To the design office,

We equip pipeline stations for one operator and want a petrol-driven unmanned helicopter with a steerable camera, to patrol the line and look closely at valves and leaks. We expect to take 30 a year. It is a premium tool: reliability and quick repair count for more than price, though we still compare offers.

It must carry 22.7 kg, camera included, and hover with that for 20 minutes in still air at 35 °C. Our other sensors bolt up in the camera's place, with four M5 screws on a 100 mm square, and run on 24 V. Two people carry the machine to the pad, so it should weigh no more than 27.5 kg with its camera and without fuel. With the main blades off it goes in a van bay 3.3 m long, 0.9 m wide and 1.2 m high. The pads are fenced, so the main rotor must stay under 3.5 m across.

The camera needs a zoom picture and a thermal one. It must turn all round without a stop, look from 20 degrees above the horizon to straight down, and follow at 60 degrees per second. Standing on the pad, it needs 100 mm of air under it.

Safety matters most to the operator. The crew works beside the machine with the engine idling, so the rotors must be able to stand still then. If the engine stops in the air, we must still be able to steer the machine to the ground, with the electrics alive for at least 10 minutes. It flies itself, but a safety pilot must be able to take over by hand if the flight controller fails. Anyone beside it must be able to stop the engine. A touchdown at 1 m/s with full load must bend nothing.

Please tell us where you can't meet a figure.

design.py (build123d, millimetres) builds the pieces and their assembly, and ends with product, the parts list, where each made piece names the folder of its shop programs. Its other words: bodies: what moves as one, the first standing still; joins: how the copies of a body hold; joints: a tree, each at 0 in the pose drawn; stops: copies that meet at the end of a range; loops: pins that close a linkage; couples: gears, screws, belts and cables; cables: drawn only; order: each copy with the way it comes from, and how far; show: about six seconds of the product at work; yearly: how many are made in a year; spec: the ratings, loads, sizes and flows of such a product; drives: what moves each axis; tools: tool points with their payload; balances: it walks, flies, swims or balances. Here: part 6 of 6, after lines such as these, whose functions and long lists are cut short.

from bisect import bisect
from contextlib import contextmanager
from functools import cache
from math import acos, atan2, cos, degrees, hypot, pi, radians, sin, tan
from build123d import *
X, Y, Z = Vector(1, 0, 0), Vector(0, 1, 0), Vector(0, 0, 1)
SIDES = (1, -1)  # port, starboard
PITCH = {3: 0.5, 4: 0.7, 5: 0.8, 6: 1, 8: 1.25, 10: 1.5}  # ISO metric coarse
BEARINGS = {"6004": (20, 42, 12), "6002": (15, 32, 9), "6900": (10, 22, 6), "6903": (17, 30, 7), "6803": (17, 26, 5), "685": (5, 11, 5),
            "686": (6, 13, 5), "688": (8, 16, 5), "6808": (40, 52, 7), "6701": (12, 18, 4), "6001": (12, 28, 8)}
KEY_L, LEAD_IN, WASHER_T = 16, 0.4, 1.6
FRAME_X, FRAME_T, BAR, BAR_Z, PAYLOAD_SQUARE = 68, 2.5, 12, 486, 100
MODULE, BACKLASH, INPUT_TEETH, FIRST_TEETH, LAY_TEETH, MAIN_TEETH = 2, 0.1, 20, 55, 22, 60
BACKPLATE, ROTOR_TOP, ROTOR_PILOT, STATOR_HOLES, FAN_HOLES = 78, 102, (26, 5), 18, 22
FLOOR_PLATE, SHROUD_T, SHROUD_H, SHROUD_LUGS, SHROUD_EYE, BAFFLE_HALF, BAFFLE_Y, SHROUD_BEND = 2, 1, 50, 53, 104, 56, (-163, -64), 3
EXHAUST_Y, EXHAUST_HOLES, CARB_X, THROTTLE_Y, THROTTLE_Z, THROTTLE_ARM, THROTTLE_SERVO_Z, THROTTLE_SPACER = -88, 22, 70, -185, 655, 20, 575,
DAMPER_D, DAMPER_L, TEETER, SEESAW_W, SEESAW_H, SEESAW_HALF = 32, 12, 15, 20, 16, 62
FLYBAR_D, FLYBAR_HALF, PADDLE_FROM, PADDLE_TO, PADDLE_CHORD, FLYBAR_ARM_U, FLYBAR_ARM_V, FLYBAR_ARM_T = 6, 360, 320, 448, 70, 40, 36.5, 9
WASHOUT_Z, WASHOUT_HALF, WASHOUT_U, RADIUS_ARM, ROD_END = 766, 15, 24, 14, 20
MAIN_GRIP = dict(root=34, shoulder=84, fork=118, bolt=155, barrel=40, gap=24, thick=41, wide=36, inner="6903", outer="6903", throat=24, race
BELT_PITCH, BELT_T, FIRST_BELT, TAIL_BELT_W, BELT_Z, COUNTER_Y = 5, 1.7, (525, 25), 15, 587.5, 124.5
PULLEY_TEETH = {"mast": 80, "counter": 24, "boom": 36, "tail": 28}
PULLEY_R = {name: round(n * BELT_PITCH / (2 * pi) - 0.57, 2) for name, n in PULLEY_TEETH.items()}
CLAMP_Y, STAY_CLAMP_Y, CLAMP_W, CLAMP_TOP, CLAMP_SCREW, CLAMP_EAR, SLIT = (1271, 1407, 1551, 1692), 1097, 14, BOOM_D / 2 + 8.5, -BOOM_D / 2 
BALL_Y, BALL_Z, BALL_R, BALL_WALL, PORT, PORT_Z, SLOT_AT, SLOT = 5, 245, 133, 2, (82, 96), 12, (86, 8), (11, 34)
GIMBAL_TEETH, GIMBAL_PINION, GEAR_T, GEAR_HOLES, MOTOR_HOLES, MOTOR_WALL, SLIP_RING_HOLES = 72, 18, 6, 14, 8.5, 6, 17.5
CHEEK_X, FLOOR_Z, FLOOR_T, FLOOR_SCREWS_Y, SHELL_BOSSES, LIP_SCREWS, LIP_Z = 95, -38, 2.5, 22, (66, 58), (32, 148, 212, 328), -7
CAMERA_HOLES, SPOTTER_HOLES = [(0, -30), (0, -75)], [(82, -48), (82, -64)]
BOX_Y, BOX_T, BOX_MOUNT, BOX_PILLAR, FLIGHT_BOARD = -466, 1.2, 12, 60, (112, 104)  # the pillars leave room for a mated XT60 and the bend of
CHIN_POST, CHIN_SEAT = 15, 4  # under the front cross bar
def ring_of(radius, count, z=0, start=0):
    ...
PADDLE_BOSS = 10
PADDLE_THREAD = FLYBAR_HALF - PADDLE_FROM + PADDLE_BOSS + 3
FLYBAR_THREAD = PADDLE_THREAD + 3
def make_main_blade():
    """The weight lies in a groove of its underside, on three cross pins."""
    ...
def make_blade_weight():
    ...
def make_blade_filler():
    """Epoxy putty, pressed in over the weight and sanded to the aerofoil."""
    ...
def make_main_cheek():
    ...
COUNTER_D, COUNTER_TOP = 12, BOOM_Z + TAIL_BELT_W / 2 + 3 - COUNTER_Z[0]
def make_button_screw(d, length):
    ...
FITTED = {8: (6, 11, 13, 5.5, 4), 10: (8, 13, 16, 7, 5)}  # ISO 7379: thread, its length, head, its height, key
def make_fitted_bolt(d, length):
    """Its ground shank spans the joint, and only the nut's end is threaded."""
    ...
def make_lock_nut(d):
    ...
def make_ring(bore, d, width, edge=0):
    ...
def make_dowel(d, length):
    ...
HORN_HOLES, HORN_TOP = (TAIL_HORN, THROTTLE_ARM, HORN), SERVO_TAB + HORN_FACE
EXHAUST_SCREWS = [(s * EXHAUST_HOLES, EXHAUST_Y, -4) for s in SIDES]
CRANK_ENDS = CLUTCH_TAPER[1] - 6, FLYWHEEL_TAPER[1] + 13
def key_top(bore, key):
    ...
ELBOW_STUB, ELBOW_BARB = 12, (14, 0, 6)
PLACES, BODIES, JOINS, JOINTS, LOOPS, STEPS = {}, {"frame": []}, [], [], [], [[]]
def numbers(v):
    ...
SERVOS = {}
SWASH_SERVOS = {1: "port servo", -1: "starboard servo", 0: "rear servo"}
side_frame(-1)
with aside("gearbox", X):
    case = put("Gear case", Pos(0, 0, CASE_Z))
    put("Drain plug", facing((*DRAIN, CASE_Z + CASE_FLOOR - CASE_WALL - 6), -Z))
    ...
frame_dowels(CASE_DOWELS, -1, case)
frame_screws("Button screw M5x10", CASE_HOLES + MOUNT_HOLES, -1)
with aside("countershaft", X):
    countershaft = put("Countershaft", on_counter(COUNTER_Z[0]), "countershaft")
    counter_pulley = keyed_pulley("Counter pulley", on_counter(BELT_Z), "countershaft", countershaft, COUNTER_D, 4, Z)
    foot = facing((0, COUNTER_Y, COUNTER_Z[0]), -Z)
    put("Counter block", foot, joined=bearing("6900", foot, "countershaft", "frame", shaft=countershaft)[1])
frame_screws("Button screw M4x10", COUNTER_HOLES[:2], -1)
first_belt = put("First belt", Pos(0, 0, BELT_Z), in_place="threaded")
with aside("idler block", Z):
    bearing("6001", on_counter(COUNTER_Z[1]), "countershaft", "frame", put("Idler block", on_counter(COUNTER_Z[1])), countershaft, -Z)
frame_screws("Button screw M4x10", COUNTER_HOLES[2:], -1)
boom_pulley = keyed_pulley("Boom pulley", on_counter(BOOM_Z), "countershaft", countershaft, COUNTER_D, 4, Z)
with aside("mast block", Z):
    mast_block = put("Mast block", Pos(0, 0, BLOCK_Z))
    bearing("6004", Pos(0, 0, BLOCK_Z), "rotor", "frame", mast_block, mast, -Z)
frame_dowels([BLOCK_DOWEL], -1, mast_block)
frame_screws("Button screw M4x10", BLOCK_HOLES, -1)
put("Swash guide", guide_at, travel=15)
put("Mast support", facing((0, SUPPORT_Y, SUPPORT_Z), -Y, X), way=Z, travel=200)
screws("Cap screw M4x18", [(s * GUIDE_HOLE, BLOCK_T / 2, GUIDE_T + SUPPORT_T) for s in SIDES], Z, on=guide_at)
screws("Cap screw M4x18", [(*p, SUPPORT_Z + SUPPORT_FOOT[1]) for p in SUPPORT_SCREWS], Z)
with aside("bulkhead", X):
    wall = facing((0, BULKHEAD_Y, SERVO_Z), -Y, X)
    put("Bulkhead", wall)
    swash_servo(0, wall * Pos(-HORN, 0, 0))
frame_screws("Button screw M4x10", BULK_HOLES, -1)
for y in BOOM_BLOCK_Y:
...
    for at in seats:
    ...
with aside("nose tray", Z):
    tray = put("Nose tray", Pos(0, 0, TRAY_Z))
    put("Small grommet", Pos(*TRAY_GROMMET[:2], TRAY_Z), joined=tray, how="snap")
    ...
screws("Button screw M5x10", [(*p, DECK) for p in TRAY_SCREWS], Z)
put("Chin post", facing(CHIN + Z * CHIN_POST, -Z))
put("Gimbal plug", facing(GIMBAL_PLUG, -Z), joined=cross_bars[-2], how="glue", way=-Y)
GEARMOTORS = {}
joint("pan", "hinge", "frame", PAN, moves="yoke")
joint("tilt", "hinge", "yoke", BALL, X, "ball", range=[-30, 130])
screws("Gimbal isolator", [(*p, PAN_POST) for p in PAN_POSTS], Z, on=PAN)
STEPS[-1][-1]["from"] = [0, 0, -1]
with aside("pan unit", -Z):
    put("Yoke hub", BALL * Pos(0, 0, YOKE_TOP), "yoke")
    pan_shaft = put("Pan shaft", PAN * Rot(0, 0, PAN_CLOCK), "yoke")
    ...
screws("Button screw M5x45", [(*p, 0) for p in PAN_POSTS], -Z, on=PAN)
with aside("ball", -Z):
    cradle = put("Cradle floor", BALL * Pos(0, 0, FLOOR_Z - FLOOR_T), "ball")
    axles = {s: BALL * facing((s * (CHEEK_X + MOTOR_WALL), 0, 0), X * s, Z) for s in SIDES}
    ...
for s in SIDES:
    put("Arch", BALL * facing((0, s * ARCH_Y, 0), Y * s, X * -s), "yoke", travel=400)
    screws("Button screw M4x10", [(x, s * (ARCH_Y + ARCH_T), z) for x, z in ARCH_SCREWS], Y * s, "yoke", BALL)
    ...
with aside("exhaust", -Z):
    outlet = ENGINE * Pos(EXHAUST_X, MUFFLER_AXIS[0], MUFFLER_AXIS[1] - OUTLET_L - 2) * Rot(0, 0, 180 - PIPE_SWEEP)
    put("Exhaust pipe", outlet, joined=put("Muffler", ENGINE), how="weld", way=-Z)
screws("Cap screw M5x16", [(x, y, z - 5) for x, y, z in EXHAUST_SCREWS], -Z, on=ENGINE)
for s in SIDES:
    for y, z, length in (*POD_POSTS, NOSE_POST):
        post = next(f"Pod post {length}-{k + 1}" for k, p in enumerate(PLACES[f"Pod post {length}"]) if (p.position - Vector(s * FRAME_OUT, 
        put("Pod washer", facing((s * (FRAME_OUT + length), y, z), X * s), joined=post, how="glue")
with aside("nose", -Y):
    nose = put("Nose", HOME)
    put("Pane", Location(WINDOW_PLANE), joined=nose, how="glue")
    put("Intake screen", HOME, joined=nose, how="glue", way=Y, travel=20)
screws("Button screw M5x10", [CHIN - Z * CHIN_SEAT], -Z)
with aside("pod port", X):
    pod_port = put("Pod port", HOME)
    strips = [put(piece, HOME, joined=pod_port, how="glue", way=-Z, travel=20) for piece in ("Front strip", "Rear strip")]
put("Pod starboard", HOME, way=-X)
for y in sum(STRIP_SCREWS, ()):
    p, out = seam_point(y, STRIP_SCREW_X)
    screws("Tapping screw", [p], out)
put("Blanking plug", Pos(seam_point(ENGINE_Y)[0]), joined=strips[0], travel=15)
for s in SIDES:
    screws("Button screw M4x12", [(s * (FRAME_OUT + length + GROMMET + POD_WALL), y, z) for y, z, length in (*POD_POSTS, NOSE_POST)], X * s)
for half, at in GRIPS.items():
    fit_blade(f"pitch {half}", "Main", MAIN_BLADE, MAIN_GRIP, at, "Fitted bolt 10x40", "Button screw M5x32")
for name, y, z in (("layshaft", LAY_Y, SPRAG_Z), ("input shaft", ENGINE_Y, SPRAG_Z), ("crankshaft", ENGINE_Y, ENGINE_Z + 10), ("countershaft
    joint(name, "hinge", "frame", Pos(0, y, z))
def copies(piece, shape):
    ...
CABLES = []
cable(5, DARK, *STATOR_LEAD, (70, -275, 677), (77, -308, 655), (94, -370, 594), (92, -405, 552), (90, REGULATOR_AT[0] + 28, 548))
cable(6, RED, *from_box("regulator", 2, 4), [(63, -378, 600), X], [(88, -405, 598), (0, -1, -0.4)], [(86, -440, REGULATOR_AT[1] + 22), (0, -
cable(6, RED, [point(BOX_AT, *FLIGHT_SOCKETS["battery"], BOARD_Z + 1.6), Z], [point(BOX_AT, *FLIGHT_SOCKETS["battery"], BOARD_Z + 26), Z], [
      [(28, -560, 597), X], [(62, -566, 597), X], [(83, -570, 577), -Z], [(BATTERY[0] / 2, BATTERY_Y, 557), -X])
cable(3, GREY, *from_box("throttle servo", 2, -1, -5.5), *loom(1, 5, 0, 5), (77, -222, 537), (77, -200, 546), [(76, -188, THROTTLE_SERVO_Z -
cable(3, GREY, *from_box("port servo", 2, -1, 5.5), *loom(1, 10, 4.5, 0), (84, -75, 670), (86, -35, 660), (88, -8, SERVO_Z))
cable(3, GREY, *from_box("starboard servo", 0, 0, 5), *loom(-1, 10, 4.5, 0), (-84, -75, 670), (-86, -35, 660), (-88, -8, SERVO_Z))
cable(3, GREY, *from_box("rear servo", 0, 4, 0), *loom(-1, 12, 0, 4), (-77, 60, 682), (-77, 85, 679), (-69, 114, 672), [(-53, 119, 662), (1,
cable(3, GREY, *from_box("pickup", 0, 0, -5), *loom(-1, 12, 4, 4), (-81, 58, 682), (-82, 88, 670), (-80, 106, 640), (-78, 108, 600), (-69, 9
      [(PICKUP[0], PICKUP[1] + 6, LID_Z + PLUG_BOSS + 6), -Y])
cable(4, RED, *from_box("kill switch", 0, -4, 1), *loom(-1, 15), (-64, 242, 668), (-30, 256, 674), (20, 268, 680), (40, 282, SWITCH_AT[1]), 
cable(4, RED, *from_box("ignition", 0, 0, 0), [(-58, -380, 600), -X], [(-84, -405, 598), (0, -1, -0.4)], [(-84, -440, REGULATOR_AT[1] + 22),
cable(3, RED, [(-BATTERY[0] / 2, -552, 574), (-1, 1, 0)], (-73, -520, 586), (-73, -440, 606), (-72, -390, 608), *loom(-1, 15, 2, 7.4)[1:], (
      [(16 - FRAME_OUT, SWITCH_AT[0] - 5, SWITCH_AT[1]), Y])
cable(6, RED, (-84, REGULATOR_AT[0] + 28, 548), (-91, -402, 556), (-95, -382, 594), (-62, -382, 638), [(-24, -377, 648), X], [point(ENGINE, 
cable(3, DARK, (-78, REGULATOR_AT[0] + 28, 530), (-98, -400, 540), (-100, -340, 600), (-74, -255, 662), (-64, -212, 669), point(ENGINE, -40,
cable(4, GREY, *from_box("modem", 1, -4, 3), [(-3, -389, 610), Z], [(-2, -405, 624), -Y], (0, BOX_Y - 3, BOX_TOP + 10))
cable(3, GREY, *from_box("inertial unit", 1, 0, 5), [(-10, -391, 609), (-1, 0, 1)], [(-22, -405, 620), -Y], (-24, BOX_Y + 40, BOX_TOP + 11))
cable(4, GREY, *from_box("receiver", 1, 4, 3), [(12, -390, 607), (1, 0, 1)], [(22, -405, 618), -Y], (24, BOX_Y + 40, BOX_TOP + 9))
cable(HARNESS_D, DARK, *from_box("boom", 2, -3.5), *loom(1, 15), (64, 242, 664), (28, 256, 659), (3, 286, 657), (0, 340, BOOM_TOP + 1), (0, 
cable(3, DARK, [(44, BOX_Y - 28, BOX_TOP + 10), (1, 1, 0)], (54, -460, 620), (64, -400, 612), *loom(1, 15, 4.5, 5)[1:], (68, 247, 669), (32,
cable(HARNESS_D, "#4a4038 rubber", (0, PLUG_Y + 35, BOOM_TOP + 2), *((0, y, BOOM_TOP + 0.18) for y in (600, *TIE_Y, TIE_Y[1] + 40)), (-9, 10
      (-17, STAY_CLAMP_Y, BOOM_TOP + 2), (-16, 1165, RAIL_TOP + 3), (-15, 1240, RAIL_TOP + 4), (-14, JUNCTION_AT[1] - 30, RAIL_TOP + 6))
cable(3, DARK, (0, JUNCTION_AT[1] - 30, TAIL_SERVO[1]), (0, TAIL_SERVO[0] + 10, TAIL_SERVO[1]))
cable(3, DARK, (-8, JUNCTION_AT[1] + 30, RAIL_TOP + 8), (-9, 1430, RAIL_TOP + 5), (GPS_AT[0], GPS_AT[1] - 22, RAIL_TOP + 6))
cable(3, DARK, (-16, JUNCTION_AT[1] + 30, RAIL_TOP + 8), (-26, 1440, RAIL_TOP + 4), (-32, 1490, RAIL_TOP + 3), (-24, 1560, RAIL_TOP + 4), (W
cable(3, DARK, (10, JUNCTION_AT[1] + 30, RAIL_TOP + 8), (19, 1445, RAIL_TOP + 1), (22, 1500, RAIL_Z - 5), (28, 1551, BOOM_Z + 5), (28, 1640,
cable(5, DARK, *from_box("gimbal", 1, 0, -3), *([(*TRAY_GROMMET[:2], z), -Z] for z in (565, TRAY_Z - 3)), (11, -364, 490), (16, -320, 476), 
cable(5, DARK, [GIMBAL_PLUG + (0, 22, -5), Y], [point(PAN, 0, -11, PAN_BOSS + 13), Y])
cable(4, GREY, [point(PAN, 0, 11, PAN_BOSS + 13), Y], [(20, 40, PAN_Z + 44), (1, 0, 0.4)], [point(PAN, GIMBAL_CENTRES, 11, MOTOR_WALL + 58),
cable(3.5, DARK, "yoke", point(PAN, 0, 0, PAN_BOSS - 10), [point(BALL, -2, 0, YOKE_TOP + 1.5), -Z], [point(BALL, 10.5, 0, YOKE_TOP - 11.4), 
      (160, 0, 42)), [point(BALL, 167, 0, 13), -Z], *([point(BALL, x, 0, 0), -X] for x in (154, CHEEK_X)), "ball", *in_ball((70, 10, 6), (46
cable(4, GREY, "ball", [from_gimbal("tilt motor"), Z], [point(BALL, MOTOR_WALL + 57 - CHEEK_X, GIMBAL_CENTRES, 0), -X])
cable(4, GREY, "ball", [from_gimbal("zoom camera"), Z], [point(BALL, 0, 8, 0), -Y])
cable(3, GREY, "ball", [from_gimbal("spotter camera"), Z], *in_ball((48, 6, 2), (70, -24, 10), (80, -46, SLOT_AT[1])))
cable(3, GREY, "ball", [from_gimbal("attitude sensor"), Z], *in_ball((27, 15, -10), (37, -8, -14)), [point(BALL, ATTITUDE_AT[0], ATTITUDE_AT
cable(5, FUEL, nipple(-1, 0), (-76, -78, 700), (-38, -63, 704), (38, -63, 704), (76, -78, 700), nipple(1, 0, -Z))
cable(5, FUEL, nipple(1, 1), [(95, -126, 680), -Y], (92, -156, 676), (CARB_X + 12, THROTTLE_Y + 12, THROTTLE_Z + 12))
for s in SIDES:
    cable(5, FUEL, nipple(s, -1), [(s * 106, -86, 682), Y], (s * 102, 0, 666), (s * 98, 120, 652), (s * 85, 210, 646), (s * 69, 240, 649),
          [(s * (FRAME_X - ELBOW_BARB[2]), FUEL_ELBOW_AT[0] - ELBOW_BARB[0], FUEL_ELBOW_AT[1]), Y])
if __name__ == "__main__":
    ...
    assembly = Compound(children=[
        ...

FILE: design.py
        *copies("Button screw M4x12", make_button_screw(4, 12)),  # Button screw M4x12
        *copies("Main blade", make_main_blade()),  # Main blade
        *copies("Blade weight", make_blade_weight()),  # Blade weight
        *copies("Dowel 3x24", make_dowel(3, 24)),  # Dowel 3x24
        *copies("Blade filler", make_blade_filler()),  # Blade filler
        *copies("Main cheek", make_main_cheek()),  # Main cheek
        *copies("Button screw M5x32", make_button_screw(5, 32)),  # Button screw M5x32
        *copies("Fitted bolt 10x40", make_fitted_bolt(MAIN_GRIP["screw"], 40)),  # Fitted bolt 10x40
        *copies("Washer M8", make_ring(8.4, 16, WASHER_T)),  # Washer M8
        *copies("Lock nut M8", make_lock_nut(8)),  # Lock nut M8
    ])


# ---------------------------------------------------------------- product

AL, AL_HARD, AL_SHEET = "aluminium 6061-T6", "aluminium 7075-T6", "aluminium 5052-H32"
CRMO, CASE_STEEL, TUBE_STEEL, STEEL = "alloy steel 42CrMo4", "case-hardening steel 16MnCr5", "structural steel S355", "bearing steel 100Cr6"
MILD = "mild steel S235"
BLACK, WHITE, BLADE, HOSE = "black anodised aluminium", "#f2f0ea paint", "#c4c2b6 paint", "#63574c rubber"
ENGINE_NAME = "two-stroke petrol motor 150 cc 12 kW with carburettor"
SERVO_NAME = "brushless servo 7.4 V, limited to 2.5 A, 3 N m, metal gears"
LINK_NAME = "ball link with captive 7 mm balls, on a rod cut to length"
MOTOR_NAME = "geared DC motor 25 mm 12 V 1.8 A, 60 rpm, 0.6 N m, with encoder"
IDLER_NAME, ROLLER_NAME = "smooth belt idler 20 x 17 on ball bearings, bore 5", "guide roller 7 x 16 on ball bearings, bore 3"
STANDARDS = {"Cap screw": "ISO4762", "Button screw": "ISO7380", "Set screw": "ISO4026", "Lock nut": "ISO10511", "Washer": "ISO7089"}


def thread(d, start, way, length, male=False):
    return {"male": male, "d": d, "pitch": PITCH[d], "from": numbers(start), "to": numbers(Vector(start) + way * length)}


def pulley_thread(name, bore, key):
    return thread(4, X * (key_top(bore, key) + 0.2), X, PULLEY_R[name] - key_top(bore, key) - 2)


def made(name, material, finish, **more):
    return name, {"folder": name.lower().replace(" ", "_"), "material": material, "finish": finish, **more}


def bought(name, what, material=None, finish=None, **more):
    return name, {"bought": what, **({"material": material, "finish": finish} if material else {}), **more}


def standard(name):
    kind, _, size = name.rpartition(" ")
    if kind in STANDARDS:
        return {"bought": f"{STANDARDS[kind]} {size}", **({"finish": "blackened steel"} if "screw" in kind else {})}
    if kind == "Dowel":
        return {"bought": f"hardened dowel pin ISO 8734 {size}", "material": STEEL, "finish": "steel"}
    if kind == "Spring pin":
        return {"bought": f"coiled spring pin ISO 8748 {size}", "material": "spring steel", "finish": "blackened steel"}
    number = name.split()[1]
    if number in ("6808", "6701"):
        return {"bought": "ball bearing {} 2RS, {} x {} x {}".format(number, *BEARINGS[number]), "material": STEEL, "finish": "steel"}
    return {"bought": f"BEARING {number}"}


PIECES = dict([
    made("Side frame", AL, BLACK),
    made("Gear case", AL, "aluminium"),
    made("Mast", CRMO, "nickel"),
    made("Main wheel", CASE_STEEL, "steel"),
    made("Layshaft", CASE_STEEL, "steel"),
    made("First wheel", CASE_STEEL, "steel"),
    made("Input shaft", CASE_STEEL, "steel"),
    made("Gear lid", AL, "aluminium"),
    made("Clutch bell", CRMO, "blackened steel"),
    made("Lift collar", CRMO, "blackened steel"),
    made("Mast block", AL, BLACK),
    made("Mast support", AL, BLACK),
    made("Countershaft", CRMO, "nickel"),
    made("Counter block", AL, BLACK),
    made("Idler block", AL, BLACK),
    made("Bulkhead", AL, BLACK),
    made("Boom block", AL, BLACK),
    made("Boom deck", AL, BLACK),
    made("Cross bar", AL, BLACK, threads=[thread(5, (0, 0, BAR / 2), -Z, BAR)]),
    made("Engine mount", AL, "aluminium"),
    made("Fan", AL, "aluminium"),
    made("Starter hub", CRMO, "blackened steel"),
    made("Shroud floor", AL_SHEET, "aluminium"),
    made("Baffle", AL_SHEET, "aluminium"),
    made("Fan shroud", AL_SHEET, "aluminium"),
    made("Shroud roof", AL_SHEET, "aluminium"),
    made("Exhaust pipe", "stainless steel 304", "steel"),
    made("Hoop", CRMO, "black paint"),
    made("Brace", TUBE_STEEL, "black paint"),
    made("Diagonal", TUBE_STEEL, "black paint"),
    made("Leg post", TUBE_STEEL, "black paint"),
    made("Skid", AL, BLACK),
    made("Skid socket", AL, "#5c554e paint"),
    made("Upper ring", AL_HARD, "aluminium"),
    made("Lower ring", AL_HARD, BLACK),
    made("Swash stop", "phosphor bronze", "bronze"),
    made("Swash guide", AL, BLACK),
    made("Guide bush", "acetal (POM)", "white plastic"),
    made("Washout base", AL_HARD, BLACK),
    made("Washout arm", AL_HARD, BLACK),
    made("Radius arm", AL_HARD, BLACK),
    made("Hub", AL_HARD, BLACK),
    made("Damper", "TPU", "black rubber"),
    made("Spindle", CRMO, "blackened steel"),
    made("Seesaw", AL_HARD, BLACK),
    made("Flybar", "stainless steel 304", "#77736b steel", threads=[thread(6, (0, 0, s * FLYBAR_HALF), Z * -s, FLYBAR_THREAD, True) for s in SIDES]),
    made("Spindle spacer", AL_HARD, "aluminium"),
    made("Main grip", AL_HARD, BLACK),
    made("Spindle washer", CRMO, "blackened steel"),
    made("Pitch arm", AL_HARD, BLACK),
    made("Mixer", AL_HARD, BLACK),
    made("Flybar arm", AL_HARD, BLACK),
    made("Paddle", "PA12", "#3a3a3a plastic", threads=[thread(FLYBAR_D, Z * -PADDLE_BOSS, Z, PADDLE_THREAD)]),
    made("Boom", AL, BLACK),
    made("Belt guide", AL, "aluminium"),
    made("Roller plug", AL, BLACK),
    made("Boom clamp", AL, BLACK, threads=[thread(5, (0, CLAMP_TOP, 0), -Y, 8.5)]),
    made("Stay post", AL_HARD, "aluminium", threads=[thread(5, (0, 0, -1.6), -Z, 5.4, True)]),
    made("Stay", AL_SHEET, "#77736b paint"),
    made("Rail", AL_SHEET, BLACK),
    made("Tail case", AL, BLACK),
    made("Tail side", AL, BLACK),
    made("Tail shaft", CRMO, "nickel"),
    made("Slider ring", AL_HARD, BLACK),
    made("Slider", "phosphor bronze", "bronze"),
    made("Bellcrank", AL_HARD, BLACK),
    made("Tail hub", CRMO, "nickel"),
    made("Tail grip", AL_HARD, BLACK),
    made("Tail blade", "maple", BLADE),
    made("Tail cheek", AL, BLADE),
    made("Fin", AL, WHITE),
    made("Skid holder", AL, BLACK),
    made("Tail skid", "stainless spring steel 301", "#77736b steel"),
    made("Tank pad", "rubber NBR", "black rubber"),
    made("Tank", "HDPE", "#e8dfb0 plastic"),
    made("Tank strap", AL_SHEET, "aluminium"),
    made("Nose tray", AL, BLACK),
    made("Box base", AL_SHEET, "aluminium"),
    made("Flight board", "FR4", "green plastic"),
    made("Controller board", "FR4", "green plastic"),
    made("Box lid", AL_SHEET, "aluminium"),
    made("Battery pad", "rubber NBR", "black rubber"),
    made("Yoke hub", AL, WHITE),
    made("Pan shaft", AL_HARD, "aluminium"),
    made("Gimbal gear", "acetal (POM)", "white plastic"),
    made("Pan housing", AL, BLACK),
    made("Gimbal pinion", "brass C360", "brass"),
    made("Cradle floor", AL, BLACK),
    made("Cradle cheek", AL, BLACK),
    made("Tilt axle", AL_HARD, "aluminium"),
    made("Gimbal board", "FR4", "green plastic"),
    made("Ball bottom", "PA12", WHITE),
    made("Ball top", "PA12", WHITE),
    made("Pivot block", AL, BLACK),
    made("Arch", AL, "#3c3b39 paint"),
    made("Rung", AL, "#77736b paint"),
    made("Nose", "PA12", WHITE),
    made("Pane", "PC", "#5a4a44 clear"),
    made("Pod port", "ABS", WHITE),
    made("Pod starboard", "ABS", WHITE),
    made("Front strip", "PA12", "white plastic"),
    made("Rear strip", "PA12", "white plastic"),
    made("Main blade", "spruce", BLADE),
    made("Blade weight", "brass C360", "brass"),
    made("Main cheek", AL, BLACK),
    bought("Clinch nut M4", "CLINCH M4"),
    bought("Master switch", "toggle switch 28 V 5 A, M6 bush", "PA6", "black plastic", grams=6, threads=[thread(6, (0, 0, 5), -Z, 7.5, True)]),
    bought("Thin nut M6", "ISO4035 M6"),
    bought("Fuel elbow", "bulkhead elbow M6 for 3 mm fuel hose", "brass C360", "brass", threads=[thread(6, (0, 0, 0), -Z, ELBOW_STUB, True)]),
    bought("Vent valve", "roll-over vent valve M6 for petrol", "brass C360", "brass", threads=[thread(6, (0, 0, 0), -Z, 6)]),
    bought("Pod post 60", "hexagon spacer M4x60", AL, "aluminium", threads=[thread(4, (0, 0, 0), Z, 60)]),
    bought("Pod post 40", "hexagon spacer M4x40", AL, "aluminium", threads=[thread(4, (0, 0, 0), Z, 40)]),
    bought("Pod post 45", "hexagon spacer M4x45", AL, "aluminium", threads=[thread(4, (0, 0, 0), Z, 45)]),
    bought("Servo", SERVO_NAME, "PA6-GF30", "black plastic", grams=78),
    bought("Servo output", SERVO_NAME, CASE_STEEL, "steel", grams=2, threads=[thread(3, (0, 0, HORN_TOP - 1.5), -Z, 6.5)]),
    bought("Servo horn", "aluminium horn, 25 teeth, M3 holes", AL, "aluminium", threads=[thread(3, (x, 0, HORN_TOP), -Z, 4.5) for x in HORN_HOLES]),
    bought("Servo link", LINK_NAME, "PA6", "black plastic"),
    bought("Link ball", LINK_NAME, "stainless steel 304", "steel"),
    bought("Drain plug", "magnetic drain plug M8 with seal", MILD, "steel", threads=[thread(8, (0, 0, 0), -Z, 8, True)]),
    bought("Mast plug", "rubber plug for a 10 mm bore", "rubber FKM", "black rubber"),
    bought("Sprag clutch", "sprag clutch CSK25, 25 x 52 x 15, 85 N m", STEEL, "steel", grams=140),
    bought("Wave washer", "wave spring washer 26 x 31.5 for a 32 mm bearing", "spring steel", "blackened steel", flexible=True),
    bought("Lip seal 20", "shaft seal 20 x 30 x 7, FKM", "rubber FKM", "black rubber"),
    bought("Lip seal 15", "shaft seal 15 x 26 x 7, FKM", "rubber FKM", "black rubber"),
    bought("Breather plug", "breather and filler plug M10 with seal", "brass C360", "brass", threads=[thread(10, (0, 0, 0), -Z, 8, True)]),
    bought("Speed pickup", "gear tooth Hall sensor M8 with seal, 5 V", "stainless steel 304", "steel", grams=14, threads=[thread(8, (0, 0, 0), -Z, 12, True)]),
    bought("Clutch liner", "friction lining 1.5 x 20, cut to length", "phenolic laminate", "#6b5638 plastic"),
    bought("Mast pulley", "5GT pulley, 80 teeth, for a 25 mm belt, bore 20 with cross hole", AL, "aluminium"),
    bought("Counter pulley", "5GT pulley, 24 teeth, for a 25 mm belt, bore 12 with keyway", AL, "aluminium", threads=[pulley_thread("counter", COUNTER_D, 4)]),
    bought("Boom pulley", "5GT pulley, 36 teeth, for a 15 mm belt, bore 12 with keyway", AL, "aluminium", threads=[pulley_thread("boom", COUNTER_D, 4)]),
    bought("Key 4x4", "parallel key DIN 6885 A 4 x 4 x 16", "steel C45", "steel"),
    bought("First belt", "toothed belt {}-5GT-{}".format(*FIRST_BELT), "rubber CR", "black rubber"),
    bought("Engine", ENGINE_NAME, "aluminium A356", "aluminium", grams=2900, threads=[*(thread(5, p, Z, 13) for p in EXHAUST_SCREWS),
                    *(thread(4, p, -Z, 12) for p in ring_of(STATOR_HOLES, 3, BACKPLATE)), *(thread(4, p, -Z, 8) for p in ring_of(SHROUD_LUGS, 4, BACKPLATE))]),
    bought("Crankshaft", ENGINE_NAME, CRMO, "steel", grams=850, threads=[thread(10, Z * CRANK_ENDS[0], Z, 6.5, True), thread(10, Z * CRANK_ENDS[1], -Z, 13.5, True)]),
    bought("Throttle lever", ENGINE_NAME, MILD, "steel", grams=8, threads=[thread(3, (THROTTLE_ARM, 0, 0), -Z, 4)]),
    bought("Woodruff key", "Woodruff key DIN 6888 3 x 3.7", "steel C45", "steel"),
    bought("Clutch", "centrifugal clutch 78 mm, steel shoes with springs, keyed 1:5 taper bore", "steel C45", "blackened steel", grams=330),
    bought("Thin nut M10", "ISO4035 M10"),
    bought("Muffler", "canister muffler for 150 cc", "stainless steel 304", "steel", grams=400),
    bought("Alternator stator", "alternator stator 24 V 800 W", "copper", "copper", grams=380),
    bought("Alternator rotor", "magnet rotor for 800 W alternator, keyed 1:5 taper bore, rated 150 C", MILD, "blackened steel", grams=470,
           threads=[thread(5, p, -Z, 5) for p in ring_of(FAN_HOLES, 3, ROTOR_TOP)]),
    bought("Shroud post", "hexagon spacer M4x50", AL, "aluminium", threads=[thread(4, (0, 0, 0), Z, SHROUD_H)]),
    bought("Kill switch", "toggle switch 28 V 5 A, M6 bush", "PA6", "black plastic", grams=6, threads=[thread(6, (0, 0, 5), -Z, 7.5, True)]),
    bought("Fill cap", "cap M6 with seal", "brass C360", "brass", threads=[thread(6, (0, 0, 0), -Z, 6)]),
    bought("Spacer M3x12", "hexagon spacer M3x12", "brass C360", "brass", threads=[thread(3, (0, 0, 0), Z, THROTTLE_SPACER)]),
    bought("Throttle link", LINK_NAME, "PA6", "black plastic"),
    bought("Front sleeve", "rubber hose 22 x 4, 150 long", "rubber EPDM", HOSE),
    bought("Toe ring", "rubber hose 22 x 4, cut to length", "rubber EPDM", HOSE),
    bought("Mid sleeve", "rubber hose 22 x 4, cut to length", "rubber EPDM", HOSE),
    bought("Rear sleeve", "rubber hose 22 x 4, cut to length", "rubber EPDM", HOSE),
    bought("Swash ball", "spherical plain bearing GE20C", STEEL, "steel"),
    bought("Swash ball race", "spherical plain bearing GE20C", STEEL, "steel"),
    bought("Wide washer M3", "wide washer ISO 7093, 3.2 x 9 x 0.8", MILD, "zinc steel"),
    bought("Snap ring", "circlip SW 40 for shafts, 1.5 thick", "spring steel", "blackened steel", flexible=True),
    bought("Bush", "sintered bush 4 x 7 x 6", "sintered bronze", "bronze"),
    bought("Shoulder screw 4x6", "shoulder screw 4 x 6, M3", CRMO, "blackened steel", threads=[thread(3, (0, 0, 0), -Z, 4.5, True)]),
    bought("Rod end", LINK_NAME, "PA6", "black plastic", threads=[thread(3, (0, 0, ROD_END), Z, 6, True)]),
    bought("Shoulder screw 4x20", "shoulder screw 4 x 20, M3", CRMO, "blackened steel", threads=[thread(3, (0, 0, 0), -Z, 4.5, True)]),
    bought("Shoulder screw 5x8", "shoulder screw 5 x 8, M4", CRMO, "blackened steel", threads=[thread(4, (0, 0, 0), -Z, 4.5, True)]),
    bought("Drive bush", "steel-backed PTFE bush 10 x 12 x 8", MILD, "steel"),
    bought("Thrust 17 shaft washer", "thrust ball bearing 51103, 17 x 30 x 9", STEEL, "steel"),
    bought("Thrust 17 race", "thrust ball bearing 51103, 17 x 30 x 9", STEEL, "steel"),
    bought("Shim 17", "shim ring 17 x 21 x 0.5", "spring steel", "steel"),
    bought("Fitted bolt 8x35", "shoulder bolt ISO 7379 8 x 35, M6, 12.9", CRMO, "blackened steel", threads=[thread(6, Z * -35, -Z, FITTED[8][1], True)]),
    bought("Fitted bolt 10x40", "shoulder bolt ISO 7379 10 x 40, M8, 12.9", CRMO, "blackened steel", threads=[thread(8, Z * -40, -Z, FITTED[10][1], True)]),
    bought("Mixer link", LINK_NAME, "PA6", "black plastic"),
    bought("Shim 6", "shim ring 6 x 8 x 0.5", "spring steel", "steel"),
    bought("Flybar link", LINK_NAME, "PA6", "black plastic"),
    bought("Pitch link", LINK_NAME, "PA6", "black plastic"),
    bought("Whip aerial", "2.4 GHz stub aerial, M6 base", "ABS", "black plastic", grams=10, threads=[thread(6, (0, 0, 0), -Z, 6, True)]),
    bought("Tail junction", "junction box with five sockets", "ABS", "black plastic", grams=22),
    bought("Satellite aerial", "satellite receiver with aerial, 5 V 0.5 W", "ABS", "#3b3a30 plastic", grams=45),
    bought("Tail pulley", "5GT pulley, 28 teeth, for a 15 mm belt, bore 10 with keyway", AL, "aluminium", threads=[pulley_thread("tail", 10, 3)]),
    bought("Key 3x3", "parallel key DIN 6885 A 3 x 3 x 16", "steel C45", "steel"),
    bought("Guide roller core", ROLLER_NAME, STEEL, "steel"),
    bought("Guide roller", ROLLER_NAME, STEEL, "steel"),
    bought("Idler core", IDLER_NAME, STEEL, "steel"),
    bought("Idler", IDLER_NAME, AL, "aluminium"),
    bought("Ball stud", "ball stud M3, 7 mm ball", "stainless steel 304", "steel", threads=[thread(3, (0, 0, 0), -Z, 4, True)]),
    bought("Thrust 8 shaft washer", "thrust ball bearing F8-16M, 8 x 16 x 5", STEEL, "steel"),
    bought("Thrust 8 race", "thrust ball bearing F8-16M, 8 x 16 x 5", STEEL, "steel"),
    bought("Shim 8", "shim ring 8 x 10 x 0.5", "spring steel", "steel"),
    bought("Tail link", LINK_NAME, "PA6", "black plastic"),
    bought("Tail belt", "toothed belt 3690-5GT-15", "rubber CR", "black rubber"),
    bought("Compass", "three-axis compass 5 V 0.1 W", "ABS", "black plastic", grams=25),
    bought("Pushrod", LINK_NAME, "PA6", "black plastic", grams=28),
    bought("Boom plug", "12-pole inline plug and socket with a coaxial contact", "PA6", "#c9b23a plastic", grams=16),
    bought("Cable tie", "cable tie 5 x 200", "PA6", "black plastic", flexible=True),
    bought("Starboard stopper", "tank stopper for an 18 mm neck, with clunk and 2 nipples", "rubber NBR", "black rubber"),
    bought("Edge trim", "rubber edge trim for 2.5 mm sheet, cut to length", "rubber NBR", "black rubber"),
    bought("Strap liner", "rubber tape 16 x 1.25, cut to length", "rubber NBR", "black rubber"),
    bought("Loom clip", "cable clip, P form, 14 mm", "PA6", "black plastic"),
    bought("Ignition module", "capacitor ignition module 7.4 V 0.8 A", AL, "aluminium", grams=150),
    bought("Port stopper", "tank stopper for an 18 mm neck, with clunk and 3 nipples", "rubber NBR", "black rubber"),
    bought("Regulator", "rectifier and regulator 25 V 35 A", AL, "aluminium", grams=220),
    bought("Small grommet", "cable grommet 9 mm", "rubber EPDM", "black rubber"),
    bought("Box isolator", "rubber bobbin mount 10 x 12, M3", "rubber NR", "black rubber", threads=[thread(3, (0, 0, 0), Z, 6), thread(3, (0, 0, BOX_MOUNT), Z, 5, True)]),
    bought("Spacer M3x10", "hexagon spacer M3x10", "brass C360", "brass", threads=[thread(3, (0, 0, 0), Z, 10)]),
    bought("Box pillar", "hexagon spacer M3x60 with stud", AL, "aluminium", threads=[thread(3, (0, 0, BOX_PILLAR), -Z, 10), thread(3, (0, 0, 0), -Z, 6, True)]),
    bought("Grommet", "cable grommet 20 mm", "rubber EPDM", "black rubber"),
    bought("Wireless modem", "wireless LAN modem 24 V 6 W", AL, "#55585c paint", grams=150),
    bought("Safety receiver", "72 MHz safety receiver with loaded aerial, PPM, five servo and two switch outputs, 5 V 0.2 W", "ABS", "#c0452e plastic", grams=35),
    bought("Inertial unit", "inertial measurement unit 5 V 0.6 W", AL, BLACK, grams=60),
    bought("Battery", "lithium battery 6S 22.2 V 10 Ah with protection, thermistor, switch input and a lead with an XT60 plug", "ABS", "#24406e plastic", grams=1250),
    bought("Battery strap", "hook and loop strap 12 x 330", "PA6", "black plastic", flexible=True),
    bought("Chin post", "hexagon spacer M5x15 with stud", AL, "aluminium", threads=[thread(5, (0, 0, CHIN_POST), -Z, 7), thread(5, (0, 0, 0), -Z, 8, True)]),
    bought("Gimbal plug", "6-pole inline plug and socket with latch", "PA6", "black plastic", grams=9),
    bought("Gimbal isolator", "rubber bobbin mount 20 x 25, M5", "rubber NR", "black rubber", threads=[thread(5, (0, 0, 0), Z, 10), thread(5, (0, 0, 25), Z, 10, True)]),
    bought("Gearmotor", MOTOR_NAME, MILD, "steel", grams=105, threads=[thread(3, (0, s * MOTOR_HOLES, 0), Z, 6) for s in SIDES]),
    bought("Gearmotor shaft", MOTOR_NAME, "steel C45", "steel", grams=2),

    bought("Circlip", "circlip DIN 471 17 x 1", "spring steel", "blackened steel", flexible=True),
    bought("Slip ring", "capsule slip ring 22 mm, 12 x 2 A", "ABS", "black plastic", grams=18),
    bought("Slip ring rotor", "capsule slip ring 22 mm, 12 x 2 A", "ABS", "black plastic", grams=3),
    bought("Cable bush", "cable bush 9 x 7", "PA6", "black plastic"),
    bought("Zoom camera", "zoom block camera 12 V 4 W", "ABS", "black plastic", grams=380, threads=[thread(3, (*p, FLOOR_Z), Z, 7) for p in CAMERA_HOLES]),
    bought("Spotter camera", "infrared camera core 12 V 1 W with foot", AL, "#77736b paint", grams=45, threads=[thread(3, (*p, FLOOR_Z), Z, 7) for p in SPOTTER_HOLES]),
    bought("Attitude sensor", "nine-axis attitude sensor 3.3 V 0.05 W, SPI", "ABS", "black plastic", grams=6),
    bought("Tapping screw", "TAPPING 2.9x9.5"),
    bought("Pod washer", "rubber washer 4 x 12 x 3", "rubber EPDM", "black rubber"),
    bought("Intake screen", "filter foam 3 mm, cut to shape", "foam", "#8a7355 rubber"),
    bought("Blanking plug", "blanking plug for a 20 mm hole", "silicone", "white rubber"),
    bought("Blade filler", "epoxy putty", "resin", BLADE),
])
PIECES |= {name: standard(name) for name in PLACES if name not in PIECES}
MAIN_RATIO, ENGINE_RPM, ENGINE_TORQUE, GEAR_EFFICIENCY = MAIN_TEETH / LAY_TEETH * FIRST_TEETH / INPUT_TEETH, 7200, 16, 0.96

product = {
    "name": "Unmanned camera helicopter",
    "yearly": 30,
    "pieces": PIECES,
    "bodies": BODIES,
    "joins": JOINS,
    "joints": JOINTS,
    "loops": LOOPS,
    "stops": [{"joint": "teeter", "at": s * TEETER, "between": [seesaw, hub]} for s in SIDES],
    "couples": [
        {"follows": "layshaft", "drive": "main rotor", "ratio": -MAIN_TEETH / LAY_TEETH, "between": [layshaft, main_wheel]},
        {"follows": "input shaft", "drive": "layshaft", "ratio": -FIRST_TEETH / INPUT_TEETH, "between": [input_shaft, first_wheel]},
        {"follows": "crankshaft", "drive": "input shaft", "ratio": 1, "between": [clutch, liner], "friction": True},
        {"follows": "countershaft", "drive": "main rotor", "ratio": PULLEY_TEETH["mast"] / PULLEY_TEETH["counter"], "between": [counter_pulley, mast_pulley], "belt": first_belt},
        {"follows": "tail rotor", "drive": "countershaft", "ratio": PULLEY_TEETH["boom"] / PULLEY_TEETH["tail"], "between": [tail_pulley, boom_pulley], "belt": tail_belt},
        {"follows": "pan pinion", "drive": "pan", "ratio": -GIMBAL_TEETH / GIMBAL_PINION, "between": [GEARMOTORS["pan"][1], pan_gear]},
        {"follows": "tilt pinion", "drive": "tilt", "ratio": GIMBAL_TEETH / GIMBAL_PINION, "between": [GEARMOTORS["tilt"][1], tilt_gear]},
    ],
    "drives": [
        {"joint": "main rotor", "by": engine[:2], "rated": 110, "peak": round(ENGINE_TORQUE * MAIN_RATIO * GEAR_EFFICIENCY), "speed": ENGINE_RPM * 6 / MAIN_RATIO},
        *({"joint": name, "by": parts, "rated": 1.5, "peak": 3, "speed": 500} for name, parts in SERVOS.items()),
        *({"joint": name, "by": parts, "rated": 0.8, "peak": 2.2, "speed": 90} for name, (parts, _) in GEARMOTORS.items()),
    ],
    "tools": [{"on": "Cross bar-3", "at": [0, BALL_Y, BAR_Z - BAR / 2], "payload_kg": 22.7}],
    "balances": True,
    # Rails
    #   24 V: alternator (33 A), through the regulator (25 V) and a 20 A fuse, to the flight board, which draws 9 A at most. When it fails, the 6S battery
    #     takes over through its own 20 A fuse and two diodes; a resistor floats it with 0.25 A at most. Rail and battery are both sensed.
    #     The master switch turns the battery's own cut-out on and off. Nothing on board can turn the engine: a geared hand starter does, by the starter hub.
    #     Through a 3 A fuse the rail feeds the modem (0.3 A) and, by the slip ring, the gimbal board.
    #   7.4 V, 3 x 5 A, 7 A at peak: converters on the flight board. A: starboard and rear servo. B: port and throttle servo. C: tail servo and ignition module (0.8 A).
    #     Each servo (2.5 A at peak) and the ignition has its own fuse.
    #     The kill switch and a relay that the safety receiver holds lie in series with the ignition: either stops the engine, and neither starts it.
    #   5 V, 1 A: flight board, for the safety receiver and for the change-over between it and the controller.
    #   5 V, 5 A and 3.3 V: controller board, for its controller, inertial unit and speed pickup, and through a fuse for satellite receiver and compass.
    #     It is fed from regulator and battery through 2 A fuses and diodes of its own, so that a fault on it leaves the flight board alive.
    #   12 V, 5 A and 3.3 V: gimbal board, for both motor bridges (1.8 A peak each), their encoders, both cameras and the attitude sensor,
    #     which steadies the ball and gives the encoders their zero.
    # Each servo has its driver and potentiometer inside and takes one pulse line; the safety pilot switches all five from the controller to the receiver.
    # The pan motor and its encoder are reached through the slip ring. The modem's coaxial lead joins the boom's harness at its plug, and ends at the whip aerial.
    "cables": CABLES,
    "order": STEPS[0],
    "show": [
        {"move": {"main rotor": 240, "throttle servo": 30, "pan": 50, "tilt": 40}, "seconds": 1.2, "steady": True},
        {"move": {"main rotor": 540, "tail servo": 22, "pan": -60, "tilt": 95, **{name: 22 for name in SWASH_SERVOS.values()}}, "seconds": 1.5, "steady": True},
        {"move": {"main rotor": 840, "tail servo": -8, "pan": -160, "tilt": 20, "port servo": 8, "starboard servo": 8, "rear servo": -10}, "seconds": 1.5, "steady": True},
        {"move": {"main rotor": 1080, "throttle servo": 0, "tail servo": 0, "pan": 0, "tilt": 0, **{name: 0 for name in SWASH_SERVOS.values()}}, "seconds": 1.8, "steady": True},
    ],
    "spec": {
        "grams": 27500,  # 25 kg dry, and 2.5 kg for the camera ball, which is an estimate
        "volts": 24,
        "loads": [
            {"on": "Cross bar-3", "newtons": 112, "way": [0, 0, -1]},  # each of two bars: half of the 22.7 kg payload
            {"on": "Cross bar-4", "newtons": 112, "way": [0, 0, -1]},
            {"on": hub, "newtons": 470, "way": [0, 0, 1]},  # lift at 47.7 kg
            {"joint": "main rotor", "newton_metres": 110},
        ],
    },
}
